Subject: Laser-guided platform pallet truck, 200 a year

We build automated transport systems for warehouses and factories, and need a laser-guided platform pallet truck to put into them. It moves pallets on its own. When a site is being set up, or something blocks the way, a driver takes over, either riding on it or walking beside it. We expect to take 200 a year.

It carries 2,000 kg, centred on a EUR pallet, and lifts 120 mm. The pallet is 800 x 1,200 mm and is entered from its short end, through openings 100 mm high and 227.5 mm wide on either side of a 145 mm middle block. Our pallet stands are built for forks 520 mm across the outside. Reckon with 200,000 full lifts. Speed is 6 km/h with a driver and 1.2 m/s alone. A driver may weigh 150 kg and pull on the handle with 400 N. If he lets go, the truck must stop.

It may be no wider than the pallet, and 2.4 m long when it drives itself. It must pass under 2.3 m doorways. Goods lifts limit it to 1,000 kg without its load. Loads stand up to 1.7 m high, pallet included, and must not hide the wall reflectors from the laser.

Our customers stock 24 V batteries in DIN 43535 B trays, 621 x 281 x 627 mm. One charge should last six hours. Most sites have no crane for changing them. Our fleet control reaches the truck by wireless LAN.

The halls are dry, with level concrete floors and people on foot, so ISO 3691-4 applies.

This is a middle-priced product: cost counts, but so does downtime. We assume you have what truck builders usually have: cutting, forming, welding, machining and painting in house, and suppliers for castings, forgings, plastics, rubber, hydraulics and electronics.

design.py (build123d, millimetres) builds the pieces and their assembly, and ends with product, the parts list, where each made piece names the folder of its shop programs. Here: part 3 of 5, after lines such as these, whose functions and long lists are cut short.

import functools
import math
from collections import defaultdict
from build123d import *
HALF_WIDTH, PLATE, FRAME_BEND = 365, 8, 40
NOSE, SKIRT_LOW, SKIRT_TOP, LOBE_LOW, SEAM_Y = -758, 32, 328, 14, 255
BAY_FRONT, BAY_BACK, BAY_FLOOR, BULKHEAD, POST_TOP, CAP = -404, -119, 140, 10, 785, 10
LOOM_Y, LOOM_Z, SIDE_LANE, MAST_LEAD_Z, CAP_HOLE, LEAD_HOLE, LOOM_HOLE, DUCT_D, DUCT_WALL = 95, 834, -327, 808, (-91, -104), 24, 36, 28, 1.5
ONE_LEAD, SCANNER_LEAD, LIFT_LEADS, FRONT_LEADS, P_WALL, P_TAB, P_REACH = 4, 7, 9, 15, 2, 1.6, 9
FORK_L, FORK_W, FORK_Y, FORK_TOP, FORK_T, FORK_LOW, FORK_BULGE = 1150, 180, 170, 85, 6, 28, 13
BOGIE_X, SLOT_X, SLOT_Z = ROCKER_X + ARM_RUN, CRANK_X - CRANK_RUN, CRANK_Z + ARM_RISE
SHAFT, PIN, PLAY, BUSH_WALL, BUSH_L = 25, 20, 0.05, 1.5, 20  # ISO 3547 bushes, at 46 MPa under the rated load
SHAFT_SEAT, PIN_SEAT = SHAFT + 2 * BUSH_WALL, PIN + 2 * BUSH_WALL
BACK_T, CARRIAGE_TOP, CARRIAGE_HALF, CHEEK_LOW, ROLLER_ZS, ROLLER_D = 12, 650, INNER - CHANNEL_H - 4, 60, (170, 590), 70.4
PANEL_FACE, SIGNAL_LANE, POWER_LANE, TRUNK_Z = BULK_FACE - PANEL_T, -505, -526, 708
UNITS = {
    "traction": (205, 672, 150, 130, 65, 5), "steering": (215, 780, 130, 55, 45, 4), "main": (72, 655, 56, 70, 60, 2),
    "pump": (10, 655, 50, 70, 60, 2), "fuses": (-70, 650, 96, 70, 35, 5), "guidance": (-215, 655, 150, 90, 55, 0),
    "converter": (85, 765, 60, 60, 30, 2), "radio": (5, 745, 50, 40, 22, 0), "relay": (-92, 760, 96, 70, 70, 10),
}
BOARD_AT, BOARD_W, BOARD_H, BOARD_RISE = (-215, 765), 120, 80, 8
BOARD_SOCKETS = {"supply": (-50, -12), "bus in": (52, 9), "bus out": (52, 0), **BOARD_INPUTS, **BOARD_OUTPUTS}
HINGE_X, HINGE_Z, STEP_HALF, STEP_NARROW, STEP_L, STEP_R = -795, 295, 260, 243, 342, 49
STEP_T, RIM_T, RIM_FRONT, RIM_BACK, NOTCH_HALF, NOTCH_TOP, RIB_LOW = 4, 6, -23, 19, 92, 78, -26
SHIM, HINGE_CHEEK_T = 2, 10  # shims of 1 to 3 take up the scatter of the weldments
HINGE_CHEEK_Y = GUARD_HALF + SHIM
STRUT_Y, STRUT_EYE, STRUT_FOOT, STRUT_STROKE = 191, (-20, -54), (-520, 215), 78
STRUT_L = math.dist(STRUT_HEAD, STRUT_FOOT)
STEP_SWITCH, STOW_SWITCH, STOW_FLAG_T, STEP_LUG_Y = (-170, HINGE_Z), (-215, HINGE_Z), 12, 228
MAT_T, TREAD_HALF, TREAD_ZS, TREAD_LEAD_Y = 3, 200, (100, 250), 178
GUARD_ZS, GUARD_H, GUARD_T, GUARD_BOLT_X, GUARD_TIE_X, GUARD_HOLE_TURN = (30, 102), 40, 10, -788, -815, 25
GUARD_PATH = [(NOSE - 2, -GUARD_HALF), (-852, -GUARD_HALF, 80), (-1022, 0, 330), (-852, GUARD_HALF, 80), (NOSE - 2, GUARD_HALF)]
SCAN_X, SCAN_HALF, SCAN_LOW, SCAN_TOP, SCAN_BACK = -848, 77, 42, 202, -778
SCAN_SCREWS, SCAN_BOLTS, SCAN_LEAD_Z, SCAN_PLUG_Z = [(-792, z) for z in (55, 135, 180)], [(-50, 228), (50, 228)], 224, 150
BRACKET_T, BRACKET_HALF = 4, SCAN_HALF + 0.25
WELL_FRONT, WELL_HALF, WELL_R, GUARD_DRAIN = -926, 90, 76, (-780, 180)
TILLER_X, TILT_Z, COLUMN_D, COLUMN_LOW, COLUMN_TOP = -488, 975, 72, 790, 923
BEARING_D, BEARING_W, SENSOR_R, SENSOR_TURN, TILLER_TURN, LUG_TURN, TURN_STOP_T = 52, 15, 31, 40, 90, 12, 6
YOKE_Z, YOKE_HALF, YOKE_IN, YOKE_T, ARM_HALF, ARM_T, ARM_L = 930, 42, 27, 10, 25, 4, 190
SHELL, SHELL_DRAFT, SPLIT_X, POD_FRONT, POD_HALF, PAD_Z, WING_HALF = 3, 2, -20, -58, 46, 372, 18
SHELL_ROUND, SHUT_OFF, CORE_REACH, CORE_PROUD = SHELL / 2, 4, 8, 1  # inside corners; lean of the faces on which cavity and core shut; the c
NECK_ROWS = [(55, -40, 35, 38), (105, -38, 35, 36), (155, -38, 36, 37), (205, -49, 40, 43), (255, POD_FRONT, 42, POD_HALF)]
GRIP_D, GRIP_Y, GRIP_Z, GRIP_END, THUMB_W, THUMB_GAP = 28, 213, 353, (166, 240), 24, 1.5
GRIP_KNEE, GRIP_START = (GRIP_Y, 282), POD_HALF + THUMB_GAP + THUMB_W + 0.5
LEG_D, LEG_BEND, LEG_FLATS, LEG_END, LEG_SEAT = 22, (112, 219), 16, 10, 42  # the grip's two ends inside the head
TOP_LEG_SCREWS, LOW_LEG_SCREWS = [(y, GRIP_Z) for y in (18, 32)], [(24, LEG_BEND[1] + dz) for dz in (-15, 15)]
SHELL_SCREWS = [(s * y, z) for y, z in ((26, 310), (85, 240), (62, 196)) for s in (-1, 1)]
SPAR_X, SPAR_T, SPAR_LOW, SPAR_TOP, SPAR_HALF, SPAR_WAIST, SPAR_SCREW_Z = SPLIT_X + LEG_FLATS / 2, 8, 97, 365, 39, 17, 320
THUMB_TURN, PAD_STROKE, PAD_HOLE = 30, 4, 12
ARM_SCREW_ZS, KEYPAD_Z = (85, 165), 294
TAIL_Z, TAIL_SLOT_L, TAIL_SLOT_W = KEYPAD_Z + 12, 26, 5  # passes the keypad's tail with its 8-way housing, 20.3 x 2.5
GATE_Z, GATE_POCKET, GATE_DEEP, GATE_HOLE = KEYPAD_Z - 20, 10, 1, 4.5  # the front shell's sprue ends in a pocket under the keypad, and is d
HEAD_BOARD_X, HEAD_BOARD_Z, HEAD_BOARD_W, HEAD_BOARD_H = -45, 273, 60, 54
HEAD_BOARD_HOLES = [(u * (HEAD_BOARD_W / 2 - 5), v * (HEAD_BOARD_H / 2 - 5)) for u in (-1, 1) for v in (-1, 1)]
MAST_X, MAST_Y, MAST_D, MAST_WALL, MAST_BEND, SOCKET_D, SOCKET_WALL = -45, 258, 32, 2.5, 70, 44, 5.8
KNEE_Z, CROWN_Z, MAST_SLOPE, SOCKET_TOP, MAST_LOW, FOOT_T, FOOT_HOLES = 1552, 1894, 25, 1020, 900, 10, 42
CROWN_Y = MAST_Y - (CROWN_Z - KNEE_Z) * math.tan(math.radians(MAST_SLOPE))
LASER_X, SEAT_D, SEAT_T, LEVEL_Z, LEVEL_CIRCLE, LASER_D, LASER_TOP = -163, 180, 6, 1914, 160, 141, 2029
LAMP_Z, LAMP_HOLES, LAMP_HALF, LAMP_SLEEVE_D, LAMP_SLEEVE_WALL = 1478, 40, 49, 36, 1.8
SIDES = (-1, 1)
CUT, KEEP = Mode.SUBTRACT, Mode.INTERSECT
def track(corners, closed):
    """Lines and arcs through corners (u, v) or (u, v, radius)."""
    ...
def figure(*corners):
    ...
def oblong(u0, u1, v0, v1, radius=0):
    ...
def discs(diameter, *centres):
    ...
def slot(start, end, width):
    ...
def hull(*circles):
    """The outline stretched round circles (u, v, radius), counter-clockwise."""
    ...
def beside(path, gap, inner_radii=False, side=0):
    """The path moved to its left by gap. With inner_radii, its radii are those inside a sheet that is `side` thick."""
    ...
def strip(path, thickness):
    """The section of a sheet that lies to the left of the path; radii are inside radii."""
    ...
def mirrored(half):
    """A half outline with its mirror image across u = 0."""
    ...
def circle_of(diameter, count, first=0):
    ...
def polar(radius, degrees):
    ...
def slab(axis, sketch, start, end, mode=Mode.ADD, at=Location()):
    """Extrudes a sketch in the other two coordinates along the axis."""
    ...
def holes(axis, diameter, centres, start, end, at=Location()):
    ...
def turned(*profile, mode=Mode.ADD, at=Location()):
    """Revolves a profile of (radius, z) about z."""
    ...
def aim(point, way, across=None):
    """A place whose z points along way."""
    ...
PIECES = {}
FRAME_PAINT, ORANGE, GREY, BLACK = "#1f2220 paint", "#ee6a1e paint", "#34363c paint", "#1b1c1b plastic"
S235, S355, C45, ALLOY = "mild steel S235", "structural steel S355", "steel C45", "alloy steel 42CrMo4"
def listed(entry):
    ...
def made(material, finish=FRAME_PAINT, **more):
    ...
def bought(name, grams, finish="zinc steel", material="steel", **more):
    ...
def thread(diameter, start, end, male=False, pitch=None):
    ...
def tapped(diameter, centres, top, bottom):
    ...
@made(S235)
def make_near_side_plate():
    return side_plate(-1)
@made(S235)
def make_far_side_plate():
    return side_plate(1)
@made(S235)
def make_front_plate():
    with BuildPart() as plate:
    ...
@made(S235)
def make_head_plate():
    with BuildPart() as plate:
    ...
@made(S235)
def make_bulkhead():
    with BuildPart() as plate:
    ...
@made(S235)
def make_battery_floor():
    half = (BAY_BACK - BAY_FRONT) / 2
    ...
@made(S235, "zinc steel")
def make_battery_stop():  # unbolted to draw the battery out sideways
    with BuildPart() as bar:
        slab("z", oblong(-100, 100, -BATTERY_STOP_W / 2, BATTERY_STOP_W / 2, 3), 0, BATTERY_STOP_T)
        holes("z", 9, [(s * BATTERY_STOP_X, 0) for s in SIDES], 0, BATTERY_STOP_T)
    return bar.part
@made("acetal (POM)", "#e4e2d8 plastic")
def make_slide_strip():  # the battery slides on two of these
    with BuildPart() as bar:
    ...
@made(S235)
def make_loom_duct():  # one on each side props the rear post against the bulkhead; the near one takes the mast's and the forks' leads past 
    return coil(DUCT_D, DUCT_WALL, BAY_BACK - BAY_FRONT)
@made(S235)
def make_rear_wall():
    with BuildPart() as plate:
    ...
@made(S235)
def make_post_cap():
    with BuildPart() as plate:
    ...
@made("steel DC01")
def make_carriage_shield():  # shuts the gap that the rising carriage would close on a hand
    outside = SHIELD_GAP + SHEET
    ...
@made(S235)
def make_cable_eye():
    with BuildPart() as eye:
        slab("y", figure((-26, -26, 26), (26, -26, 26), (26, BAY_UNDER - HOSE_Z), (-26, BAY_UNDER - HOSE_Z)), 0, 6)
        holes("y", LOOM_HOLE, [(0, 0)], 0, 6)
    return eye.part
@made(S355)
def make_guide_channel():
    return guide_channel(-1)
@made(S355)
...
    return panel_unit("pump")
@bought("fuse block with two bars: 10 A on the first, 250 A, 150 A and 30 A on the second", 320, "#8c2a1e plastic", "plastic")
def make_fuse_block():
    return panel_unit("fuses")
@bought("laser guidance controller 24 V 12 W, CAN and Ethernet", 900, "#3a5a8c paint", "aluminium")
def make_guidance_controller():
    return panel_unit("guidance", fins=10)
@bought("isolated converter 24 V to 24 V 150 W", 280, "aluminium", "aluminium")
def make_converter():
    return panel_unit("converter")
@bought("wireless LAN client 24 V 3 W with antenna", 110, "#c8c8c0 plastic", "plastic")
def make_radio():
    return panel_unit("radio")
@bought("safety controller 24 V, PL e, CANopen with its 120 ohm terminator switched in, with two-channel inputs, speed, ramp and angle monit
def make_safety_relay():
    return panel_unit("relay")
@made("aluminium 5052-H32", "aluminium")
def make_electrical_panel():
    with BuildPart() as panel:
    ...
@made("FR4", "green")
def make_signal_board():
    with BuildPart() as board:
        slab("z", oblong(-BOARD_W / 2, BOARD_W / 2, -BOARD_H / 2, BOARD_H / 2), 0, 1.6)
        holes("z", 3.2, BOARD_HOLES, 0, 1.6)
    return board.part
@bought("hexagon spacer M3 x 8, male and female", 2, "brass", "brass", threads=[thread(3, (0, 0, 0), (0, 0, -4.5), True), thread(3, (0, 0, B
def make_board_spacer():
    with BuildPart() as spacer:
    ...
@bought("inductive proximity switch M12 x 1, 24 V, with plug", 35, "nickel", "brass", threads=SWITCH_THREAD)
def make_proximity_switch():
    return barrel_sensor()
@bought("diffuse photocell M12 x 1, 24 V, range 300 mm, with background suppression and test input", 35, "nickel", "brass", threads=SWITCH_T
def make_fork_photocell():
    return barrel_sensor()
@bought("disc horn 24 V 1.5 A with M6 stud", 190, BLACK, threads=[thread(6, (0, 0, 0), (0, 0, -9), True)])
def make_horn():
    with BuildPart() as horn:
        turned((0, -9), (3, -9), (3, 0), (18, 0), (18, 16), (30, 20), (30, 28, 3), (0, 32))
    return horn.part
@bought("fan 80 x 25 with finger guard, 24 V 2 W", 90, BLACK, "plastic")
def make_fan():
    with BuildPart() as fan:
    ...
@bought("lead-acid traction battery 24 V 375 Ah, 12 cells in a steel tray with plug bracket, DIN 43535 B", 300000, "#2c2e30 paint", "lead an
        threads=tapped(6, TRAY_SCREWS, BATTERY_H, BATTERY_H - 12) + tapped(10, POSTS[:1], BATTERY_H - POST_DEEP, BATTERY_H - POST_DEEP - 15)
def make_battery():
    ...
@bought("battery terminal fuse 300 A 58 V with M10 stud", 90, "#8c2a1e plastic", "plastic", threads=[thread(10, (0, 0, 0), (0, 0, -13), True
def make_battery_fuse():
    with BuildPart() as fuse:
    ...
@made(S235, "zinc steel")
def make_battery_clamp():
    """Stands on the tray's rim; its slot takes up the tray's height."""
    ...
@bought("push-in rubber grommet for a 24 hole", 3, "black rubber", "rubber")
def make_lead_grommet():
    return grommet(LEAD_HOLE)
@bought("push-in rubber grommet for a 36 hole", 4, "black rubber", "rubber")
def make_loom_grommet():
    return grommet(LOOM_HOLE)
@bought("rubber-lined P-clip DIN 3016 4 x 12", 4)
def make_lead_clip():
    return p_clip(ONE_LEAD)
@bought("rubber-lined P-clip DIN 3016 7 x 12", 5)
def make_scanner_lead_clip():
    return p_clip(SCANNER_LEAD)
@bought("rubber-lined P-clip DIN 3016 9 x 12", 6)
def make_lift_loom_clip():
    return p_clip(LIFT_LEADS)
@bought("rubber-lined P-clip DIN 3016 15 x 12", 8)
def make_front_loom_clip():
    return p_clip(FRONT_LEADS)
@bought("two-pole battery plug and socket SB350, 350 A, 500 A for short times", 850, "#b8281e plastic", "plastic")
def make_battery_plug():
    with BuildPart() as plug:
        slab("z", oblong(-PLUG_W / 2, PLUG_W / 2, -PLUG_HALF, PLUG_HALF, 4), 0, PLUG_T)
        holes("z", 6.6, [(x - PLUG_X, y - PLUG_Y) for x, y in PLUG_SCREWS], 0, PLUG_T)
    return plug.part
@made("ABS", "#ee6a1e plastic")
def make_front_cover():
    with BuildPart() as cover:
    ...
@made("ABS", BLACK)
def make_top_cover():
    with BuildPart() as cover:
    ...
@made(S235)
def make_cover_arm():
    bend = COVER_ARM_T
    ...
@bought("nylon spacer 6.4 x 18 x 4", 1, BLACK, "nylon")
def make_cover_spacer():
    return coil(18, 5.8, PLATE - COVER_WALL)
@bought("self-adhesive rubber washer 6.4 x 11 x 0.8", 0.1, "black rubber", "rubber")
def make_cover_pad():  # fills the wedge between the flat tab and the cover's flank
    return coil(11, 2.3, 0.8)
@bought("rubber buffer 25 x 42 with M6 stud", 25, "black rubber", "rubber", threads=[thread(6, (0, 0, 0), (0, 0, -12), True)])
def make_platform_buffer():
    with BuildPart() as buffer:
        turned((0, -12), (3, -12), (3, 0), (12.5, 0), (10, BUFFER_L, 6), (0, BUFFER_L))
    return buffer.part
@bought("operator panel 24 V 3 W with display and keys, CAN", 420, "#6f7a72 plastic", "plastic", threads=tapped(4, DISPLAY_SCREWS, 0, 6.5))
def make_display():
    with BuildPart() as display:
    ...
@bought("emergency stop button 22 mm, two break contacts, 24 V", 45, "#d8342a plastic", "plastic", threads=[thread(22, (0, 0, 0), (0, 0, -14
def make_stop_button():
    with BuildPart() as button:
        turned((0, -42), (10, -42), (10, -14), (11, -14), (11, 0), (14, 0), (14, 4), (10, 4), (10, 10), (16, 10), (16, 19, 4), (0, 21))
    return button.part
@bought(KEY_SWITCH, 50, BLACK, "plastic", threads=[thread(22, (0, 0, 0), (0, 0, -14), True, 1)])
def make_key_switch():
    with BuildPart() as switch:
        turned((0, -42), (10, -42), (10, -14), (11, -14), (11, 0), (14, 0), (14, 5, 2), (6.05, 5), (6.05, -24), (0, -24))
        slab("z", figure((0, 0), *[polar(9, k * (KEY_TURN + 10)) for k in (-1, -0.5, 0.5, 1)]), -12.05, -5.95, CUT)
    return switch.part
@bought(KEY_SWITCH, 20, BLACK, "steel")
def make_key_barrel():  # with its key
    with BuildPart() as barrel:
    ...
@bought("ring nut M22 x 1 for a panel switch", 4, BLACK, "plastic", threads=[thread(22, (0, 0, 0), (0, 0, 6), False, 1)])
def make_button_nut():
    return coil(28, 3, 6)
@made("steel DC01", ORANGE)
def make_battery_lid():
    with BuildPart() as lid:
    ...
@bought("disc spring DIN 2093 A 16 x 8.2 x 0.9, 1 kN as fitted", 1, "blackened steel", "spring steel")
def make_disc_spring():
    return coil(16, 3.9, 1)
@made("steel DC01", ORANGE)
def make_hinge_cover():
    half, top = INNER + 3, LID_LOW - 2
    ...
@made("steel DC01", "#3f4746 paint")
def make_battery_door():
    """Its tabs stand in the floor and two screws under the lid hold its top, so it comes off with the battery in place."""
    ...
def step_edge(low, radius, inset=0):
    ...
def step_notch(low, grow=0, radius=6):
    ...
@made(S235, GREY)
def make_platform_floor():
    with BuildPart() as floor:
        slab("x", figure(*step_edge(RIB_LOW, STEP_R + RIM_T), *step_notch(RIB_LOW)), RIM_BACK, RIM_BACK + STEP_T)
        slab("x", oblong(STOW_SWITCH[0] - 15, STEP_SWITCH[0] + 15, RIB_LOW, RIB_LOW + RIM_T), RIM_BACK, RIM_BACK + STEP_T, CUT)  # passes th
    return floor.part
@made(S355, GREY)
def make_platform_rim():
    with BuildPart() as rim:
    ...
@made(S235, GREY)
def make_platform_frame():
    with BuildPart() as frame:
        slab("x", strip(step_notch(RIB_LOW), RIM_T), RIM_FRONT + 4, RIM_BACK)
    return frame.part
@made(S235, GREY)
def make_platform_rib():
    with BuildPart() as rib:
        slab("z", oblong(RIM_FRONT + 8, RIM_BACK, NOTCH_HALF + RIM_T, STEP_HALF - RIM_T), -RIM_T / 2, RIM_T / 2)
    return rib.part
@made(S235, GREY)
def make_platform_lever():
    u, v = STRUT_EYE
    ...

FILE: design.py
@made(S355, GREY)
def make_platform_lug():  # the second seat of a hinge pin
    low = RIB_LOW + RIM_T
    with BuildPart() as lug:
        slab("y", figure((RIM_BACK, low), (RIM_BACK, 45), (-18, 14, 12), (-18, low)), -4, 4)
        holes("y", PIN, [(0, 0)], -4, 4)
    return lug.part


@made(S235, GREY)
def make_platform_flag():  # faces the switch when the platform is down
    with BuildPart() as flag:
        slab("z", oblong(-8, 8, -12, 12), -8, 0)
    return flag.part


@made(S235, GREY)
def make_stow_flag():  # faces its switch only when the platform is right up
    with BuildPart() as flag:
        slab("x", oblong(-12, 12, -8, 8), 0, STOW_FLAG_T)
    return flag.part


@made("rubber", "black rubber")
def make_platform_mat():  # frames the switch mat
    with BuildPart() as mat:
        slab("x", figure(*step_edge(10, STEP_R, 8), *step_notch(10, 8)), 0, MAT_T)
        slab("x", oblong(-TREAD_HALF - 0.5, TREAD_HALF + 0.5, TREAD_ZS[0] - 0.5, TREAD_ZS[1] + 0.5, 6.5), 0, MAT_T, CUT)
        slab("x", oblong(TREAD_LEAD_Y - 2, TREAD_LEAD_Y + 2, 0, TREAD_ZS[0]), 0, MAT_T, CUT)  # for its lead
    return mat.part


@bought("operator-presence switch mat 400 x 150 x 4, four wires, 24 V", 320, "black rubber", "rubber")
def make_presence_mat():
    with BuildPart() as mat:
        slab("x", oblong(-TREAD_HALF, TREAD_HALF, *TREAD_ZS, 6), 0, MAT_T + 1)
    return mat.part

@bought("shim ring DIN 988 20 x 28 x 2", 5, "steel")
def make_shim_ring():
    return coil(28, 3.9, SHIM)


def headed_pin(grip):
    radius, end = (PIN - PLAY) / 2, -grip - 5
    with BuildPart() as pin:
        turned((0, end), (radius - 1, end), (radius, end + 1), (radius, 0), (13.5, 0), (13.5, 2), (12.5, 3), (0, 3))
        groove(PIN, -grip - CLIP_GROOVE)
    return pin.part


STEP_GRIP = HINGE_CHEEK_Y + HINGE_CHEEK_T - STEP_LUG_Y + SHIM + 4.2


@made(C45, "blackened steel")
def make_platform_pin():
    return headed_pin(STEP_GRIP)


STRUT = "gas spring 8/19, stroke 78, 250 N, with two eyes"


@bought(STRUT, 130, BLACK)
def make_strut_tube():
    with BuildPart() as tube:
        slab("y", slot((0, 0), (0, 16), 16), -4.5, 4.5)
        turned((0, 20), (9.5, 20), (9.5, 175), (4.05, 175), (4.05, 165), (8, 165), (8, 155 - STRUT_STROKE), (0, 155 - STRUT_STROKE))
        holes("y", 8.1, [(0, 0)], -5, 5)
    return tube.part


@bought(STRUT, 70, "chrome")
def make_strut_rod():
    with BuildPart() as rod:
        turned((0, 155), (7.95, 155), (7.95, 165), (4, 165), (4, STRUT_L - 6), (0, STRUT_L - 6))
        slab("y", discs(16, (0, STRUT_L)), -4.5, 4.5)
        holes("y", 8.1, [(0, STRUT_L)], -5, 5)
    return rod.part


@bought("shoulder screw ISO 7379 8 x 10, M6", 11, "blackened steel", threads=[thread(6, (0, 0, 0), (0, 0, -8), True)])
def make_shoulder_screw():
    with BuildPart() as screw:
        turned((0, -8), (3, -8), (3, 0), (3.98, 0), (3.98, 10), (6.5, 10), (6.5, 15.5), (0, 15.5))
        slab("z", figure(*circle_of(4.6, 6)), 12.5, 15.5, CUT)
    return screw.part


# ======== Guard and safety scanner
GUARD = GUARD_PATH[::-1]


def guard_line(inset):
    return beside(GUARD, inset, True, GUARD_T)


@made(S235, GREY)
def make_guard_band():
    radius = GUARD[2][2] + GUARD_T
    centre = GUARD[2][0] + radius * math.hypot(GUARD[1][0] - GUARD[2][0], GUARD[1][1]) / GUARD[1][1]
    with BuildPart() as band:
        slab("z", strip(GUARD, GUARD_T), 0, GUARD_H)
        holes("y", 10, [(GUARD_BOLT_X, GUARD_H / 2)], -HALF_WIDTH, HALF_WIDTH)
        for s in SIDES:
            holes("x", 16, [(0, GUARD_H / 2)], -radius - 1, GUARD_T + 1 - radius, Pos(centre, 0) * Rot(0, 0, s * GUARD_HOLE_TURN))
    return band.part


@made(S235, GREY)
def make_guard_tie():
    """Joins the two bands into one frame, behind the scanner's field."""
    with BuildPart() as tie:
        slab("y", oblong(GUARD_TIE_X, GUARD_PATH[0][0], GUARD_ZS[0] + GUARD_H, GUARD_ZS[1]), -GUARD_T / 2, GUARD_T / 2)
    return tie.part


@made("steel DC01", "zinc steel")
def make_guard_shim():
    with BuildPart() as shim:
        slab("y", oblong(GUARD_BOLT_X - 18, NOSE - 4, GUARD_ZS[0] + 4, GUARD_ZS[1] + GUARD_H - 2, 3), -SHIM / 2, SHIM / 2)
        holes("y", 11, GUARD_BOLTS, -SHIM, SHIM)
    return shim.part


@made(S235, GREY)
def make_guard_deck():
    """Covers the guard; the scanner's head stands up through its well."""
    with BuildPart() as deck:
        slab("z", figure(*guard_line(GUARD_T)), -RIM_T, 0)
        slab("z", figure((NOSE, -WELL_HALF), (NOSE, WELL_HALF), (WELL_FRONT, WELL_HALF, WELL_R), (WELL_FRONT, -WELL_HALF, WELL_R)), -RIM_T, 0, CUT)
        holes("z", 10, [(GUARD_DRAIN[0], s * GUARD_DRAIN[1]) for s in SIDES], -RIM_T, 0)
    return deck.part


@made(S235, GREY)
def make_guard_floor():
    with BuildPart() as floor:
        slab("z", figure(*guard_line(GUARD_T)), 0, RIM_T)
    return floor.part


@made(S235, GREY)
def make_scanner_bracket():
    half = BRACKET_HALF + BRACKET_T
    with BuildPart() as bracket:
        slab("z", strip([(-815, -half), (NOSE, -half, BRACKET_T), (NOSE, half, BRACKET_T), (-815, half)], BRACKET_T), SCAN_LOW, 250)
        slab("y", figure((NOSE, SCAN_LOW), (NOSE, 250), (NOSE - 26, 250), (-815, 200, 10), (-815, SCAN_LOW, 10)), -half, half, KEEP)
        holes("y", 6.6, SCAN_SCREWS, -half, half)
        holes("x", 9, SCAN_BOLTS, NOSE - BRACKET_T, NOSE)
        holes("x", LEAD_HOLE, [(0, SCAN_LEAD_Z)], NOSE - BRACKET_T, NOSE)
    return bracket.part


SCANNER = "safety laser scanner 24 V 19 W, 190 degrees, PL d, eight switched pairs of warning and protective fields, with optics cover and system plug"
SCAN_PLUG = [(4, -SCAN_HALF), (4, 62), (-24, 62), (-24, 8), (-70, 8), (-70, -SCAN_HALF, 66)]


@bought(SCANNER, 2700, "#f0d428 paint", "aluminium", threads=[thread(6, (x - SCAN_X, s * SCAN_HALF, z), (x - SCAN_X, s * (SCAN_HALF - 10), z)) for s in SIDES for x, z in SCAN_SCREWS])
def make_scanner():
    back = SCAN_BACK - SCAN_X
    head = figure((back, -SCAN_HALF), (back, SCAN_HALF), (-70, SCAN_HALF, 66), (-70, -SCAN_HALF, 66))
    with BuildPart() as scanner:
        slab("z", oblong(4, back, -SCAN_HALF, SCAN_HALF, 6), SCAN_LOW, SCAN_TOP)
        slab("z", head, 118, 176)
        slab("z", figure(*SCAN_PLUG), SCAN_PLUG_Z, SCAN_TOP, CUT)
        slab("z", head, SCAN_LOW, 62)
        for s in SIDES:
            holes("y", 6, [(x - SCAN_X, z) for x, z in SCAN_SCREWS], s * SCAN_HALF, s * (SCAN_HALF - 10))
    return scanner.part


@bought(SCANNER, 250, "#101012 plastic", "polycarbonate")
def make_scanner_window():
    with BuildPart() as window:
        turned((0, 62), (46, 62), (62, 118), (0, 118))
        slab("z", oblong(4, 70, -70, 70), 62, 118, CUT)
    return window.part


@bought(SCANNER, 350, "#3a3c44 plastic", "plastic")
def make_scanner_plug():
    with BuildPart() as plug:
        slab("z", figure(*SCAN_PLUG), SCAN_PLUG_Z, SCAN_TOP - 4)
    return plug.part


# ======== Tiller
SENSOR_SCREWS = [polar(SENSOR_R, s * SENSOR_TURN) for s in SIDES]
COLLAR_H, STEM_LOW, STEM_BORE = 16, 742, 15.4


@made(S355)
def make_tiller_column():
    r, seat, length = COLUMN_D / 2, (BEARING_D - 0.02) / 2, COLUMN_TOP - COLUMN_LOW
    with BuildPart() as column:
        turned((seat + 0.5, 0), (r - 0.5, 0), (r, 0.5), (r, length - 1), (r - 1, length), (seat + 0.5, length), (seat, length - 0.5), (seat, length - BEARING_W),
               (23, length - BEARING_W), (23, BEARING_W), (seat, BEARING_W), (seat, 0.5))
        holes("z", 4, SENSOR_SCREWS, 0, 10)
    return column.part


def sector(inside, half_turn):
    outside = COLUMN_D / 2 - 1
    with BuildPart() as plate:
        slab("z", discs(2 * outside), 0, TURN_STOP_T)
        slab("z", figure((0, 0), *[polar(2 * outside, k * half_turn) for k in (-1, 0, 1)]), 0, TURN_STOP_T, KEEP)
        holes("z", 2 * inside, [(0, 0)], 0, TURN_STOP_T)
    return plate.part


@made(S355)
def make_turn_stop():  # on top of the column
    return sector(BEARING_D / 2 + 1, 180 - TILLER_TURN - LUG_TURN)


@made(S355)
def make_turn_lug():  # under the yoke
    return sector(20, LUG_TURN)


@made(S355)
def make_tiller_stem():
    r, bore, top = (SHAFT + 0.01) / 2, STEM_BORE / 2, YOKE_Z + 6
    with BuildPart() as stem:
        turned((bore, STEM_LOW), (r - 1, STEM_LOW), (r, STEM_LOW + 1), (r, top - 1), (r - 1, top), (bore, top))
    return stem.part


@made(S235)
def make_stem_ring():  # the shoulder for the upper bearing
    return coil(32, 3.4, YOKE_Z - COLUMN_TOP)


@made("free-cutting steel 11SMnPb30", "zinc steel")
def make_stop_collar():
    with BuildPart() as collar:
        turned((12.55, -COLLAR_H), (19.5, -COLLAR_H), (20, 0.5 - COLLAR_H), (20, -2), (16, -2), (16, 0), (12.55, 0))
        holes("x", 6, [(0, -9)], 0, 20)
    return collar.part


ANGLE_SENSOR, SENSOR_HUB_Z = "hollow-shaft angle sensor 24 V, two channels, bore 25", -40.5


@bought(ANGLE_SENSOR, 50, BLACK, "plastic")
def make_tiller_sensor():
    with BuildPart() as sensor:
        slab("z", hull((0, 0, 24), (*SENSOR_SCREWS[0], 6), (*SENSOR_SCREWS[1], 6)), -34, -20)
        slab("z", discs(9, *SENSOR_SCREWS), -20, 0)
        holes("z", 30.1, [(0, 0)], -34, -20)
        holes("z", 41, [(0, 0)], -28.05, -25.95)
        holes("z", 4.5, SENSOR_SCREWS, -34, 0)
    return sensor.part


@bought(ANGLE_SENSOR, 40, "steel", threads=[thread(6, (-20.5, 0, SENSOR_HUB_Z), (-12.5, 0, SENSOR_HUB_Z))])
def make_sensor_hub():
    with BuildPart() as hub:
        slab("z", discs(30), SENSOR_HUB_Z, -20)
        slab("z", discs(40), -28, -26)  # magnet ring
        slab("z", discs(41), SENSOR_HUB_Z - 6, SENSOR_HUB_Z + 6)
        holes("z", SHAFT + 0.06, [(0, 0)], SENSOR_HUB_Z - 6, -20)
        holes("x", 6, [(0, SENSOR_HUB_Z)], -21, 0)
    return hub.part


YOKE_FLOOR = YOKE_Z + YOKE_T - TILT_Z
YOKE_STOP, ARM_WEB_LOW = 10, 20  # the stop bars' section; the arm's web ends above the spring's coil
SPRING_D, SPRING_WIRE_H, SPRING_WIRE_W, SPRING_COILS, SPRING_PITCH = 46, 6, 3, 11.25, 3.3
SPRING_LOWER_LEG, SPRING_TOE, SPRING_LEAN, SPRING_KNEE, SPRING_HEEL, SPRING_UPPER_LEG, SPRING_BEND = 42, 3, 12, 36, 56, 65, 12
ARBOR_D, ARBOR_BORE, ARBOR_L = 31, PIN + 0.4, 41
TILT_SWITCH_Y, CAM_LOW, CAM_TURNS = 22.5, 20, (18, 72)  # each tail of the arm is a cam that passes 2 mm over a switch
TILT_SWITCH_XS = (14, 21)
TILT_SWITCH_SCREWS = [(x, s * TILT_SWITCH_Y) for s in SIDES for x in TILT_SWITCH_XS]


@made(S235)
def make_yoke_base():
    with BuildPart() as base:
        slab("z", oblong(-YOKE_HALF, YOKE_HALF, -YOKE_IN - YOKE_T, YOKE_IN + YOKE_T, 2), 0, YOKE_T)
        holes("z", SHAFT + 0.3, [(0, 0)], 0, YOKE_T)
        holes("z", 3, TILT_SWITCH_SCREWS, 0, YOKE_T)
    return base.part


@made(S235)
def make_yoke_cheek():
    with BuildPart() as cheek:
        slab("y", figure((-YOKE_HALF, YOKE_FLOOR), (YOKE_HALF, YOKE_FLOOR), (YOKE_HALF, YOKE_HALF, 14), (-YOKE_HALF, YOKE_HALF, 40)), -YOKE_T / 2, YOKE_T / 2)
        holes("y", PIN_SEAT, [(0, 0)], -YOKE_T, YOKE_T)
    return cheek.part


@made(S235)
def make_yoke_stop():
    with BuildPart() as bar:
        slab("y", oblong(-YOKE_STOP / 2, YOKE_STOP / 2, -YOKE_STOP / 2, YOKE_STOP / 2), -YOKE_IN, YOKE_IN)
    return bar.part


@bought("inductive block switch 24 V, 8 x 8 x 40, sensing 3 mm sideways", 10, BLACK, "plastic")
def make_tilt_switch():
    with BuildPart() as switch:
        slab("z", oblong(-5, 35, -4, 4), 0, 8)
        holes("z", 3.2, [(x, 0) for x in TILT_SWITCH_XS], 0, 8)
    return switch.part


TILT_GRIP = 2 * (YOKE_IN + YOKE_T) + 0.2


@made(C45, "blackened steel")
def make_tilt_pin():
    return headed_pin(TILT_GRIP)


@made(S235)
def make_tiller_arm():
    h, (first, last) = ARM_HALF, CAM_TURNS
    lobe = [polar(h, 180 + first), (*polar(h / math.cos(math.radians(last - first) / 2), 180 + (first + last) / 2), h), polar(h, 180 + last)]
    with BuildPart() as arm:
        slab("z", strip([(-h, -h), (h, -h, ARM_T), (h, h, ARM_T), (-h, h)], ARM_T), -h, ARM_L)
        slab("y", figure((-h, 14), (-CAM_LOW, 10), (-CAM_LOW, -5), *lobe, (-5, -CAM_LOW), (h - 9, -CAM_LOW, 14), (h - 9, ARM_WEB_LOW), (h, ARM_WEB_LOW), (h, ARM_L), (-h, ARM_L)), -h, h, KEEP)
        holes("y", PIN, [(0, 0)], -h, h)
        holes("x", 6.6, [(0, z) for z in ARM_SCREW_ZS], 0, h)
    return arm.part


@made(S355)
def make_tiller_spar():
    """Its stem closes the arm to a box; it runs up through the head, and both ends of each grip are bolted to it."""
    inside = ARM_HALF - ARM_T
    side = [(inside, SPAR_LOW), (inside, ARM_L), (34, ARM_L, 4), (SPAR_HALF, 246, 10), (SPAR_WAIST, 268, 20), (SPAR_WAIST, 326, 10), (SPAR_HALF, 340, 4), (SPAR_HALF, SPAR_TOP, 4)]
    with BuildPart() as spar:
        slab("x", figure(*mirrored(side)), 0, SPAR_T)
        holes("x", 8, mirrored(LOW_LEG_SCREWS), 0, SPAR_T)
        holes("x", 6, [*mirrored(TOP_LEG_SCREWS), (0, SPAR_SCREW_Z)], 0, SPAR_T)
        holes("x", 18, [(0, ARM_SCREW_ZS[1])], 0, SPAR_T)  # way to the upper nut
    return spar.part


GRIP_WAY, LEG_WAY = (Vector(GRIP_END) - Vector(GRIP_KNEE)).normalized(), (Vector(LEG_BEND) - Vector(GRIP_END)).normalized()
GRIP_FLATS = [(0, GRIP_START, GRIP_Z - GRIP_D, GRIP_Z + GRIP_D), (0, LEG_SEAT, LEG_BEND[1] - 30, LEG_BEND[1] + 30)]
PALM_HALF, PALM_DRAFT = 10, 2


def on_grip(point, way):
    """A place in the grip's middle plane, with z along way."""
    return aim((0, point.X, point.Y), (0, way.X, way.Y), (1, 0, 0))


def grip_casting():
    """Parted in its middle plane. The top leg carries the thumb wheel; the lower one runs through the wing and ends in a palm."""
    start, end, root = Vector(GRIP_START + 2, GRIP_Z), Vector(GRIP_END) - GRIP_WAY * 2, Vector(GRIP_END) - LEG_WAY * 9
    loop = track([(start.X, start.Y), (GRIP_Y, GRIP_Z, 30), (*GRIP_KNEE, 60), (end.X, end.Y)], False)
    leg = track([(root.X, root.Y), (*LEG_BEND, 80), (LEG_SEAT - 12, LEG_BEND[1])], False)
    palm = hull((*LOW_LEG_SCREWS[0], 11), (LEG_SEAT + 14, LEG_BEND[1], 8), (*LOW_LEG_SCREWS[1], 11))
    top_leg = on_grip(Vector(0, GRIP_Z), Vector(1, 0))
    with BuildPart() as casting:
        sweep(on_grip(start, Vector(1, 0)) * discs(GRIP_D)[0], Plane.YZ * loop)
        turned((0, 0), (GRIP_D / 2, 0), (0, 2), at=on_grip(end, GRIP_WAY))
        turned((0, LEG_END - 1), (LEG_D / 2, LEG_END), (LEG_D / 2, GRIP_START, 2), (GRIP_D / 2, start.X), (0, start.X), at=top_leg)
        sweep(on_grip(root, LEG_WAY) * discs(LEG_D)[0], Plane.YZ * leg)
        for s in SIDES:
            extrude(Plane.YZ * palm, amount=PALM_HALF, dir=(s, 0, 0), taper=PALM_DRAFT)
    return casting.part


@made("aluminium A356", "#2a2c2e paint")
def make_grip():
    """Takes the rider's pull straight to the spar; shells and thumb wheels carry none of it."""
    with BuildPart() as grip:
        add(grip_casting())
        for s in SIDES:
            slab("x", [oblong(*flat) for flat in GRIP_FLATS], s * LEG_FLATS / 2, s * GRIP_D, CUT)
        holes("x", 6.6, TOP_LEG_SCREWS, -GRIP_D, GRIP_D)
        holes("x", 9, LOW_LEG_SCREWS, -GRIP_D, GRIP_D)
    return grip.part


SPRING_Y, SPRING_SEAT, ARM_WEB = SPRING_COILS * SPRING_PITCH / 2, (ARM_HALF + YOKE_STOP, ARM_HALF), ARM_HALF - ARM_T
SPRING_DIP = math.degrees(math.atan2(SPRING_SEAT[1], SPRING_SEAT[0]) - math.asin(SPRING_D / 2 / math.hypot(*SPRING_SEAT)))
SPRING_TOE_IN = math.tan(math.radians(SPRING_TOE))
SPRING_TIPS = [(Rot(0, -SPRING_DIP, 0) * Pos(-SPRING_LOWER_LEG, SPRING_LOWER_LEG * SPRING_TOE_IN - SPRING_Y, (SPRING_WIRE_H - SPRING_D) / 2)).position,
               (ARM_WEB - SPRING_WIRE_H / 2, SPRING_Y - SPRING_UPPER_LEG * SPRING_TOE_IN, SPRING_UPPER_LEG)]


def spring_leg(outline, side, turn):
    """A leg that leaves the coil on that side and at that angle, toed in from the arm's flange."""
    root = Pos(0, side * (SPRING_Y + SPRING_WIRE_W / 2), 0) * Rot(0, -turn, 0) * Rot(SPRING_TOE, 0, 0)
    with BuildPart() as leg:
        slab("y", outline, -ARM_HALF, ARM_HALF)
        slab("y", discs(3 * SPRING_UPPER_LEG), *sorted((0, -side * SPRING_WIRE_W)), KEEP, root)
    return leg.part


@bought("torsion spring, chrome-silicon rectangular wire 6 x 3 wound on edge, 46 outside, 11.25 coils, 14 Nm at 108 degrees, wound 18 degrees at rest for 2.3 Nm", 212, "blackened steel", "spring steel")
def make_tiller_spring():
    """The upper leg's foot presses on the arm's web, and the lower leg on the front stop bar."""
    half, r = SPRING_Y + SPRING_WIRE_W / 2, SPRING_D / 2
    root = polar(r, SPRING_LEAN)
    knee = root[0] - (SPRING_KNEE - root[1]) * math.tan(math.radians(SPRING_LEAN))
    upper = strip([root, (knee, SPRING_KNEE, SPRING_BEND), (ARM_WEB, SPRING_HEEL, SPRING_BEND), (ARM_WEB, SPRING_UPPER_LEG)], SPRING_WIRE_H)
    lower = Rot(0, 0, SPRING_DIP) * oblong(-SPRING_LOWER_LEG, 0, -r, SPRING_WIRE_H - r)
    with BuildPart() as spring:
        slab("y", discs(SPRING_D), -half, half)
        add(spring_leg(upper, 1, SPRING_LEAN))
        add(spring_leg(lower, -1, SPRING_DIP - 90))
        holes("y", SPRING_D - 2 * SPRING_WIRE_H, [(0, 0)], -half, half)
    return spring.part


@bought("nylon spacer 20.4 x 31 x 41", 20, BLACK, "nylon")
def make_spring_arbor():  # greased, as are the spring's coils and seats
    return coil(ARBOR_D, (ARBOR_D - ARBOR_BORE) / 2, ARBOR_L)


ON_PAD, PAD_SCREWS, PAD_LEAD = Pos(SPLIT_X, 0, PAD_Z) * Rot(0, -SHELL_DRAFT, 0), [(-18, s * 12) for s in SIDES], (-18, 0)
SHELL_LEAN, SHUT_LEAN, SHELL_FLOOR = math.tan(math.radians(SHELL_DRAFT)), math.tan(math.radians(SHUT_OFF)), 3


def pod(inset):
    """Neck and pod of the tiller head: one loft, widest at the parting plane. Its hollow is open below."""
    def section(z, x0, x1, half):
        side = [(x, half - inset - abs(x - SPLIT_X) * SHELL_LEAN, 16 - inset) for x in (x0 + inset, x1 - inset)]
        side.insert(1, (SPLIT_X, half - inset))
        return Pos(0, 0, z) * figure(*[(c[0], -c[1], *c[2:]) for c in side], *reversed(side))

    low, top, front, back = NECK_ROWS[0][0], PAD_Z - inset, POD_FRONT + inset, NECK_ROWS[-1][2] - inset
    with BuildPart() as body:
        loft([section(*row) for row in NECK_ROWS])
        extrude(section(*NECK_ROWS[-1]), amount=PAD_Z + 5 - NECK_ROWS[-1][0], dir=(0, 0, 1))
        extrude(section(*NECK_ROWS[0]), amount=10, dir=(0, 0, -1))
        slab("y", figure((front, low + (SPLIT_X - front) * SHUT_LEAN), (SPLIT_X, low), (back, low + (back - SPLIT_X) * SHUT_LEAN), (back, 335),
                         (SPLIT_X + 51 - inset, top - 51 * SHELL_LEAN), (SPLIT_X, top), (front, top - (SPLIT_X - front) * SHELL_LEAN)), -60, 60, KEEP)
    return body.part


def creases(part, valleys, above):
    """The sharp valleys, or else ridges, of a half head that lie above that height and off the parting plane."""
    sides = defaultdict(list)
    for face in part.faces():
        for edge in face.edges():
            if (middle := edge @ 0.5).Z > above and abs(middle.X - SPLIT_X) > 0.01:
                sides[edge].append(face.normal_at(middle))
    return [edge for edge, normals in sides.items() if normals[0].get_angle(normals[-1]) > 20 and (normals[0].cross(normals[-1]).dot(edge % 0.5) < 0) == valleys]


def head_half(side, inset):
    """Pod and wings on one side of the parting plane, with the corners rounded that are inside corners of the shell."""
    across, parting = Vector(-GRIP_WAY.Y, GRIP_WAY.X) * 17, Plane.YZ.offset(SPLIT_X)
    tip = [tuple(Vector(GRIP_END) + across * s)[:2] for s in (1, -1)]
    outline = figure(*beside(mirrored([(22, 120), (52, 178, 70), (150, 212, 60), *tip, (120, 243, 40), (70, 262, 50), (30, 320)]), inset))
    with BuildPart() as wings:
        extrude(parting * outline, amount=WING_HALF - inset, dir=(1, 0, 0), taper=SHELL_DRAFT)
        rim = wings.faces().sort_by(Axis.X)[-1].edges()
        fillet([e for e in rim if 1 < abs(e.center().Y) and (Vector(abs(e.center().Y), e.center().Z) - Vector(GRIP_END)).length > 5], 12 - inset)
    with BuildPart() as half:
        add(pod(inset))
        add(wings.part if side > 0 else wings.part.mirror(parting))
        split(bisect_by=parting, keep=Keep.TOP if side > 0 else Keep.BOTTOM)
        fillet(creases(half.part, not inset, NECK_ROWS[2][0]), SHELL_ROUND)
    return half.part


def boss(diameter, centre, start, end, mode=Mode.ADD, draft=1):
    """A cone along x that widens from start to end."""
    length = abs(end - start)
    turned((0, 0), (diameter / 2, 0), (diameter / 2 + length * math.tan(math.radians(draft)), length), (0, length), mode=mode, at=aim((start, *centre), (end - start, 0, 0)))


def window(diameter, centre, way, outward):
    """The core's plug for a hole along way, through a wall that faces outward. Its end leans from the parting plane, so that the cavity shuts on it."""
    eave = CORE_PROUD - diameter * SHUT_LEAN
    with BuildPart() as plug:
        slab("z", discs(diameter), -CORE_REACH, CORE_REACH, at=on_grip(centre, way))
        slab("y", figure((-diameter, -diameter), (diameter, -diameter), (diameter, eave), (0, CORE_PROUD), (-diameter, eave)), -diameter, diameter, KEEP, on_grip(centre, outward))
    return plug.part


def pilot_holes(room):
    """For the tapping screws in the front shell's bosses; none goes deeper than the wall's level."""
    with BuildPart() as pins:
        for centre in SHELL_SCREWS:
            boss(3.4, centre, SPLIT_X, SPLIT_X - 40, draft=-0.5)
        for centre in HEAD_BOARD_SCREWS:
            boss(2.3, centre, HEAD_BOARD_X, HEAD_BOARD_X - 9, draft=-0.5)
        add(room, mode=KEEP)
    return pins.part


HEAD_BOARD_SCREWS = [(u, HEAD_BOARD_Z + v) for u, v in HEAD_BOARD_HOLES]
HEAD_SEATS = [*[(ARM_HALF, z) for z in ARM_SCREW_ZS], (SPAR_X + SPAR_T, SPAR_SCREW_Z)]  # where the rear shell is screwed to arm and spar


@functools.cache
def shell_sides(side):
    """The solid that the mould's cavity forms, and the hollow that its core leaves in it."""
    room = head_half(side, SHELL)
    with BuildPart() as outside:
        add(head_half(side, 0))
        if side > 0:
            for centre in SHELL_SCREWS:
                boss(4.5, centre, SPLIT_X, SPLIT_X + SHELL_FLOOR, CUT)
                boss(8.6, centre, SPLIT_X + SHELL_FLOOR, 50, CUT)
            for seat, z in HEAD_SEATS:
                boss(6.6, (0, z), seat, seat + 4, CUT)
                boss(11.5, (0, z), seat + 4, 50, CUT)
        else:
            reach = (TAIL_SLOT_L - TAIL_SLOT_W) / 2
            slab("x", slot((-reach, TAIL_Z), (reach, TAIL_Z), TAIL_SLOT_W), POD_FRONT, POD_FRONT + SHELL, CUT)
            boss(GATE_POCKET, (0, GATE_Z), POD_FRONT + GATE_DEEP, POD_FRONT, CUT, 60)
    with BuildPart() as hollow:
        add(room)
        for centre in SHELL_SCREWS:
            boss(13 if side > 0 else 8.4, centre, SPLIT_X, SPLIT_X + side * 70, CUT)
        for seat, z in HEAD_SEATS if side > 0 else ():
            boss(16, (0, z), seat, 50, CUT)
        fillet(creases(hollow.part, False, NECK_ROWS[0][0] + 10 if side > 0 else NECK_ROWS[2][0]), SHELL_ROUND)  # the bosses' roots
        if side < 0:
            for centre in HEAD_BOARD_SCREWS:
                boss(6, centre, HEAD_BOARD_X, POD_FRONT, CUT)
            fillet(creases(hollow.part, False, NECK_ROWS[2][0]), SHELL_ROUND / 2)
            add(pilot_holes(room))
            boss(GATE_POCKET + 2, (0, GATE_Z), POD_FRONT + SHELL + GATE_DEEP, POD_FRONT + SHELL, CUT, 70)  # keeps the wall under the pocket
        for turn in (0, 180):  # the grips pass the walls without touching
            frame = Pos(SPLIT_X, 0, 0) * Rot(0, 0, turn)
            add(frame * window(GRIP_D + 2, Vector(POD_HALF, GRIP_Z), Vector(1, 0), Vector(1, 0)))
            add(frame * window(LEG_D + 2, Vector(GRIP_END), -LEG_WAY, -GRIP_WAY))
    return outside.part, hollow.part


def shell(side):
    outside, hollow = shell_sides(side)
    with BuildPart() as half:
        add(outside)
        add(hollow, mode=CUT)
        if side < 0:
            holes("z", 4.5, PAD_SCREWS, -SHELL - 1, 1, ON_PAD)
            holes("z", PAD_HOLE, [PAD_LEAD], -SHELL - 1, 1, ON_PAD)
            holes("x", GATE_HOLE, [(0, GATE_Z)], POD_FRONT, HEAD_BOARD_X)
    return half.part


@made("PA6-GF30", BLACK)
def make_front_shell():
    return shell(-1)


@made("PA6-GF30", BLACK)
def make_rear_shell():
    return shell(1)


@made("FR4", "green")
def make_tiller_board():
    with BuildPart() as board:
        slab("z", oblong(-HEAD_BOARD_W / 2, HEAD_BOARD_W / 2, -HEAD_BOARD_H / 2, HEAD_BOARD_H / 2), 0, 1.6)
        holes("z", 3.2, HEAD_BOARD_HOLES, 0, 1.6)
    return board.part


THUMB = "thumb wheel on a hollow sleeve, bore 24 with flats 16, with two-channel Hall sensor 5 V and centring spring"


@bought(THUMB, 14, "#33363a plastic", "plastic")
def make_thumb_sleeve():
    """The grip's flats take the spring's reaction; its ends lie between the spar and the grip's shoulder."""
    ends, flat = (SPAR_HALF + 0.2 - POD_HALF - THUMB_GAP, THUMB_W + 0.3), LEG_FLATS / 2 + 0.1
    with BuildPart() as bore:
        slab("z", discs(LEG_D + 2), *ends)
        slab("z", oblong(-flat, flat, -GRIP_D, GRIP_D), *ends, KEEP)
    with BuildPart() as sleeve:
        slab("z", discs(GRIP_D), *ends)
        slab("z", figure((0, 0), polar(18, -15), polar(18, 15)), 4, 10)  # stop lug
        add(bore.part, mode=CUT)
    return sleeve.part


@bought(THUMB, 18, "#33363a plastic", "plastic")
def make_thumb_wheel():
    r = GRIP_D / 2 + 0.05
    with BuildPart() as wheel:
        turned((r, 0), (27, 0, 3), (27, 10, 4), (18, 16, 4), (17, THUMB_W), (r, THUMB_W))
        slab("z", figure((0, 0), *[polar(20, k * (THUMB_TURN + 15)) for k in (-1, 0, 1)]), 3.95, 10.05, CUT)
    return wheel.part


PAD, PAD_H, GUIDE_H = "reversing pad on a sprung slide, stroke 4, with housing, two positive-break contacts and a four-core lead with M8 plug", 34, 22


def pad_guide(play, rise, mode):
    """The housing's post, whose head keeps the pad on."""
    slab("z", oblong(-30 - play, 14 + play, -34 - play, 34 + play), 0, GUIDE_H + rise, mode)
    slab("z", oblong(-30 - play, 14 + play, -38 - play, 38 + play), GUIDE_H - 8, GUIDE_H + rise, mode)
    slab("z", oblong(14, 19, -20 - play, 20 + play), 0, GUIDE_H + rise, mode)


@bought(PAD, 40, "#e04a3c plastic", "plastic")
def make_reversing_pad():
    front, low = POD_FRONT - 4 - SPLIT_X, PAD_STROKE + 0.5
    with BuildPart() as pad:
        slab("y", figure((18.8, low, 5), (18.8, PAD_H, 8), (front + 18, PAD_H, 20), (front, PAD_H - 14, 10), (front, low, 5)), -POD_HALF, POD_HALF)
        fillet([e for e in pad.edges() if abs(e.center().Y) > POD_HALF - 0.01], 4)
        pad_guide(0.1, PAD_STROKE, CUT)
    return pad.part


@bought(PAD, 75, BLACK, "plastic", threads=tapped(4, PAD_SCREWS, 0, 10))
def make_pad_housing():
    with BuildPart() as housing:
        slab("y", figure((19, -19 * SHELL_LEAN), (50, -50 * SHELL_LEAN), (44, PAD_H - 12, 12), (19, PAD_H - 12)), 4 - POD_HALF, POD_HALF - 4)
        pad_guide(0, 0, Mode.ADD)
        holes("z", 4, PAD_SCREWS, 0, 10)
    return housing.part


@bought("self-adhesive membrane keypad, 3 x 5 matrix with lift, lower and horn keys, and an 8-way tail", 25, "#b8bcb8 plastic", "plastic")
def make_keypad():
    with BuildPart() as keypad:
        slab("x", oblong(-23, 23, -31, 31, 3), -1.5, 0)
        slab("x", [oblong(u - 5, u + 5, v - 4, v + 4, 1.5) for u in (-14, 0, 14) for v in range(-24, 25, 12)], -3, -1.5)
    return keypad.part


# ======== Mast
MAST_PATH = mirrored([(-MAST_Y, MAST_LOW), (-MAST_Y, KNEE_Z, MAST_BEND), (-CROWN_Y, CROWN_Z, MAST_BEND)])
LAMP_SCREW_ZS, LASER_LEAD_Y, LASER_LEAD_HOLE, LAMP_LEAD_HOLE = [LAMP_Z + s * LAMP_HOLES for s in SIDES], -43, 14, 8
LEVEL_SCREWS, LASER_SCREWS = circle_of(LEVEL_CIRCLE, 3, 60), circle_of(100, 3)
LASER_Z = LEVEL_Z + SEAT_T


@made(S235)
def make_mast_arch():
    with BuildPart() as arch:
        section = Face(Wire.make_circle(MAST_D / 2), [Wire.make_circle(MAST_D / 2 - MAST_WALL)])
        sweep(Pos(0, -MAST_Y, MAST_LOW) * section, Plane.YZ * track(MAST_PATH, False))
        for s in SIDES:
            holes("y", LAMP_LEAD_HOLE, [(0, LAMP_Z)], s * MAST_Y, s * (MAST_Y + MAST_D))
        holes("z", LASER_LEAD_HOLE, [(0, LASER_LEAD_Y)], CROWN_Z, CROWN_Z + MAST_D)
    return arch.part


@made(S235)
def make_mast_socket():
    with BuildPart() as socket:
        turned((SOCKET_D / 2 - SOCKET_WALL, POST_TOP + FOOT_T), (SOCKET_D / 2, POST_TOP + FOOT_T), (SOCKET_D / 2, SOCKET_TOP), (SOCKET_D / 2 - SOCKET_WALL, SOCKET_TOP))
        holes("x", 22, [(0, MAST_LEAD_Z)], -30, 0)
    return socket.part


@made(S235)
def make_mast_foot():
    with BuildPart() as foot:
        slab("z", oblong(-29, 29, -FOOT_HOLES - 16, FOOT_HOLES + 16, 8), 0, FOOT_T)
        holes("z", 11, [(0, s * FOOT_HOLES) for s in SIDES], 0, FOOT_T)
    return foot.part


@made(S235)
def make_laser_seat():
    reach = MAST_X - MAST_D / 2 - LASER_X
    with BuildPart() as seat:
        slab("z", discs(SEAT_D), 0, SEAT_T)
        slab("z", figure((40, -70), (reach, -50), (reach, 50), (40, 70)), 0, SEAT_T)
        holes("z", SEAT_D - 42, [(0, 0)], 0, SEAT_T)
        holes("z", 6.6, LEVEL_SCREWS, 0, SEAT_T)
    return seat.part


@made("aluminium 5052-H32")
def make_levelling_plate():
    with BuildPart() as plate:
        slab("z", discs(SEAT_D), 0, SEAT_T)
        holes("z", 6, LEVEL_SCREWS, 0, SEAT_T)
        holes("z", 6.6, LASER_SCREWS, 0, SEAT_T)
    return plate.part


LASER = "rotating navigation laser 24 V 12 W, 6 rev/s, with its own motor and encoder"


@bought(LASER, 2200, "#1f2220 paint", "aluminium", threads=tapped(6, LASER_SCREWS, 0, 12))
def make_laser_body():
    r, top = LASER_D / 2, LASER_TOP - LASER_Z
    with BuildPart() as body:
        turned((0, 0), (r + 3, 0), (r + 3, 14, 2), (r, 14), (r, top, 4), (10.05, top), (10.05, top - 20), (18, top - 20), (18, top - 30), (0, top - 30))
        slab("x", discs(22, (0, 24)), r - 4, r + 28, at=Rot(0, 0, -20))  # plug
        holes("z", 6, LASER_SCREWS, 0, 12)
    return body.part


@bought(LASER, 120, "#d8443c plastic", "plastic")
def make_laser_head():
    with BuildPart() as head:
        turned((0, -29.95), (17.95, -29.95), (17.95, -20.05), (10, -20.05), (10, 0.5), (24, 0.5), (21, 38, 12), (0, 38))
        slab("x", oblong(-8, 8, 10, 26, 3), -30, -19, CUT)  # beam window
    return head.part


LAMP_SEAT = LAMP_SLEEVE_D / 2 + SEAT_T


@made(S235)
def make_lamp_sleeve():
    with BuildPart() as sleeve:
        add(coil(LAMP_SLEEVE_D, LAMP_SLEEVE_WALL, 2 * LAMP_HALF))
        holes("y", LAMP_LEAD_HOLE, [(0, LAMP_HALF)], 0, LAMP_SLEEVE_D)
    return sleeve.part


@made(S235)
def make_lamp_plate():
    with BuildPart() as plate:
        slab("y", oblong(-22, 22, -LAMP_HALF, LAMP_HALF, 12), LAMP_SLEEVE_D / 2, LAMP_SEAT)
        holes("y", 4, [(0, s * LAMP_HOLES) for s in SIDES], 0, LAMP_SEAT)
        holes("y", LAMP_LEAD_HOLE, [(0, 0)], 0, LAMP_SEAT)
    return plate.part

@bought("amber flashing lamp 24 V 3 W", 70, "#f08228 plastic", "polycarbonate")
def make_amber_lamp():
    with BuildPart() as lamp:
        slab("y", oblong(-20, 20, -35, 35, 14), 0, 36)
        fillet(lamp.edges().group_by(Axis.Y)[-1], 12)
        slab("y", slot((0, -LAMP_HOLES), (0, LAMP_HOLES), 12), 0, 3)
        holes("y", 4.5, [(0, s * LAMP_HOLES) for s in SIDES], 0, 3)
    return lamp.part


@bought("rubber cable bush for an 8 hole", 1, "black rubber", "rubber")
def make_lamp_grommet():
    return coil(LAMP_LEAD_HOLE + 0.6, 2.1, LAMP_SEAT - MAST_D / 2 + MAST_WALL + 1)


@bought("rubber cable bush for a 14 hole", 1, "black rubber", "rubber")
def make_laser_grommet():
    return coil(LASER_LEAD_HOLE + 0.6, 2.3, 6)


# ======== Standard parts
HEADS = {"ISO4762": "Cap screw", "ISO4017": "Bolt", "ISO7380": "Button screw", "ISO10642": "Countersunk screw", "TAPPING": "Tapping screw", "ISO4026": "Set screw",
         "ISO4032": "Nut", "ISO4035": "Thin nut", "ISO7040": "Lock nut", "ISO7089": "Washer", "ROD": "Threaded rod"}
ACROSS_FLATS, CAP_HEAD, KEY = {6: 10, 8: 13, 10: 16, 12: 18}, {3: 5.5, 4: 7, 5: 8.5, 6: 10, 8: 13, 10: 16}, {3: 2.5, 4: 3, 5: 4, 6: 5, 8: 6, 10: 8}

WASHER = {6: 1.6, 8: 1.6, 10: 2}


def hexagon(across_flats):
    return figure(*circle_of(across_flats / math.cos(math.pi / 6), 6))

@functools.cache
def standard(name):
    """The maker of a standard part, such as "ISO4762 M6x12"."""
    norm, size = name.split()
    d, length = [*map(float, size.lstrip("M").split("x")), 0][:2]
    r = d / 2

    @functools.cache
    def make():
        with BuildPart() as part:
            if norm in ("ISO4032", "ISO4035", "ISO7040"):
                slab("z", hexagon(ACROSS_FLATS[d]), 0, {"ISO4032": 0.86, "ISO4035": 0.5, "ISO7040": 0.85}[norm] * d)
                if norm == "ISO7040":
                    slab("z", discs(1.4 * d), 0, 1.15 * d)
                holes("z", d, [(0, 0)], 0, 2 * d)
            elif norm == "ISO7089":
                turned((r + 0.2, 0), (d, 0), (d, WASHER[d]), (r + 0.2, WASHER[d]))
            else:
                head = {"ISO4762": lambda: [(r, 0), (CAP_HEAD[d] / 2, 0), (CAP_HEAD[d] / 2, 0.9 * d), (CAP_HEAD[d] / 2 - 0.1 * d, d), (0, d)],
                        "ISO7380": lambda: [(r, 0), (0.875 * d, 0), (0.875 * d, 0.1 * d), (0.55 * d, 0.55 * d, 0.5 * d), (0, 0.55 * d)],
                        "TAPPING": lambda: [(r, 0), (0.95 * d, 0), (0.95 * d, 0.8 * d, 0.4 * d), (0, 0.8 * d)],
                        "ISO10642": lambda: [(r, -0.62 * d), (1.12 * d, 0), (0, 0)]}.get(norm, lambda: [(r, 0), (0, 0)])()
                turned((0, -length), (r - 0.5, -length), (r, 0.5 - length), *head)
                if norm == "ISO4017":
                    slab("z", hexagon(ACROSS_FLATS[d]), 0, 0.64 * d)
                elif norm != "ROD":
                    slab("z", hexagon(KEY[d] if norm == "ISO4762" else 0.55 * d), head[-1][1] - 0.4 * d, head[-1][1], CUT)
        return part.part

    make.piece = f"{HEADS[norm]} {size}"
    PIECES[make.piece] = {"bought": name}
    return make


@listed({"bought": "BEARING 6205"})
def make_bearing_inner_ring():
    return coil(33.6, 4.3, BEARING_W)


@listed({"bought": "BEARING 6205"})
def make_bearing_outer_ring():
    return coil(BEARING_D, (BEARING_D - 33.8) / 2, BEARING_W)


# ======== Assembly
UP, DOWN, FRONT, BACK, NEAR, FAR = (0, 0, 1), (0, 0, -1), (-1, 0, 0), (1, 0, 0), (0, -1, 0), (0, 1, 0)
HERE, NAMES = [Location()], {-1: "near", 1: "far"}
BODIES, SETS, PLACES = defaultdict(list, chassis=[]), defaultdict(list), {}


def fit(make, body, places, tag=None):
    """Copies of a piece on a body. {side} in the body or tag is the copy's side, {end} its place in a bogie, {level} its height."""
    make = standard(make) if isinstance(make, str) else make
    for place in places:
        spot = place.position
        words = dict(side=NAMES[1 if spot.Y > 0 else -1], end="outer" if spot.X > BOGIE_X else "inner", level="upper" if spot.Z > ROLLER_ZS[0] + 1 else "lower")
        name = f"{make.piece}-{sum(n.rpartition('-')[0] == make.piece for n in PLACES) + 1}"
        PLACES[name] = place
        BODIES[body.format(**words)].append(name)
        for key in ((tag or make.piece).format(**words), (tag or make.piece).format(**words) + " " + words["side"]):
            SETS[key].append(name)
    return [place * make() for place in places]


def across(x, ys, z, sign=1):
    """Places with their axis across the truck: each y is (middle, offset), and z points away from the middle."""
    return [aim((x, middle + offset, z), (0, math.copysign(1, offset) * sign, 0), BACK) for middle, offset in ys]


def pair(offset):
    return [(0, s * offset) for s in SIDES]


def in_forks(offset):
    return [(s * FORK_Y, k * offset) for s in SIDES for k in SIDES]


def spots(x, ys, z):
    return [Pos(x, middle + offset, z) for middle, offset in ys]


def both(place):
    """A place on the far side, and the same turned about on the near side."""
    x, y, z = place.position
    return [Pos(x, -y, z) * Rot(0, 0, 180), place]


def put(tag, way=UP, travel=100, **more):
    return {"put": SETS[tag] if tag in SETS else [tag], "from": list(way), "travel": travel, **more}


def led(tag, *moves):
    """A step whose way in is several straight moves, from its place outward."""
    return {"put": SETS[tag] if tag in SETS else [tag], "path": [list(move) for move in moves]}


def axial(tag, travel=40, sign=1):
    """Screws, pins and bushes come in along their own axes."""
    ways = defaultdict(list)
    for name in SETS[tag]:
        ways[tuple(round(sign * v, 4) + 0 for v in Plane(PLACES[name]).z_dir)].append(name)
    return [{"put": names, "from": list(way), "travel": travel} for way, names in ways.items()]


def unit(tags, way=UP, travel=100):
    return {"put": [name for tag in tags for name in SETS[tag]], "from": list(way), "travel": travel}


def group(name, *steps):
    return {"group": name, "steps": list(steps)}


def joined(tag, other, how):
    """Joins each copy of one set to the nearest copy of the other."""
    return [[a, min(SETS[other], key=lambda b: (PLACES[a].position - PLACES[b].position).length), how] for a in SETS[tag]]


def welds(tag, *others):
    return [join for other in others for join in joined(tag, other, "weld")]


def one(tag):
    return SETS[tag][0]


def cable(diameter, *route, finish="black rubber"):
    """A cable through corners (x, y, z) or (x, y, z, radius). A body's name carries the corners after it; [x, y, z] is the crest of a free loop."""
    body, corners, through = "chassis", [], []
    for item in route:
        if isinstance(item, str):
            body = item
        else:
            corners.append((None if isinstance(item, list) else body, Vector(*tuple(item)[:3]), [*tuple(item)[3:], 3.2 * diameter][0]))
    legs = [b[1] - a[1] for a, b in zip(corners, corners[1:])]
    for (body, point, radius), into, out in zip(corners, [legs[0], *legs], [*legs, legs[-1]]):
        reach = min(radius * math.tan(math.radians(into.get_angle(out)) / 2), into.length - 0.5, out.length - 0.5)
        marks = [(point - into.normalized() * reach, into), (point + out.normalized() * reach, out)] if reach > 0.5 else [(point, out)]
        for spot, way in marks if body else []:
            if not through or (spot - Vector(through[-1][1])).dot(way) > 0.3:
                through.append([body, [round(v, 1) for v in spot], [round(v, 3) for v in way.normalized()]])
    return {"d": diameter, "finish": finish, "through": through}


def in_clip(place, bundle, spot, *runs):
    """Points on the line of a lead through a P-clip; spot is its place in the bundle."""
    return [tuple((place * Pos(bundle / 2 + P_REACH + spot[0], run, bundle / 2 + P_WALL + spot[1])).position) for run in runs]


def stud(key, k):
    y, z, width, height, depth, studs = UNITS[key]
    return (PANEL_FACE - depth, y - width * ((k + 0.5) / studs - 0.5), z + height / 2 - 12)


def socket(key, offset=0):
    if key in BOARD_SOCKETS:
        return (PANEL_FACE - BOARD_RISE - 1.6, BOARD_AT[0] - BOARD_SOCKETS[key][0], BOARD_AT[1] + BOARD_SOCKETS[key][1])
    y, z, _, height, depth, _ = UNITS[key]
    return (PANEL_FACE - depth + 2, y + offset, z - height / 2 + 10)


def into(terminal, lane=SIGNAL_LANE):
    """The last leg of a cable, from its lane in front of the panel."""
    return [(lane, *terminal[1:]), terminal]


def link(diameter, start, end, lane=SIGNAL_LANE, via=(), **more):
    return cable(diameter, *into(start, lane)[::-1], *[(lane, *corner) for corner in via], *into(end, lane), **more)


def hinge(name, on, at, axis=FAR, **more):
    return {"name": name, "type": "hinge", "on": on, "moves": name, "at": list(at), "axis": list(axis), **more}


def slide(name, on, at, axis, low, high, **more):
    return {"name": name, "type": "slide", "on": on, "moves": name, "at": list(at), "axis": list(axis), "range": [low, high], **more}
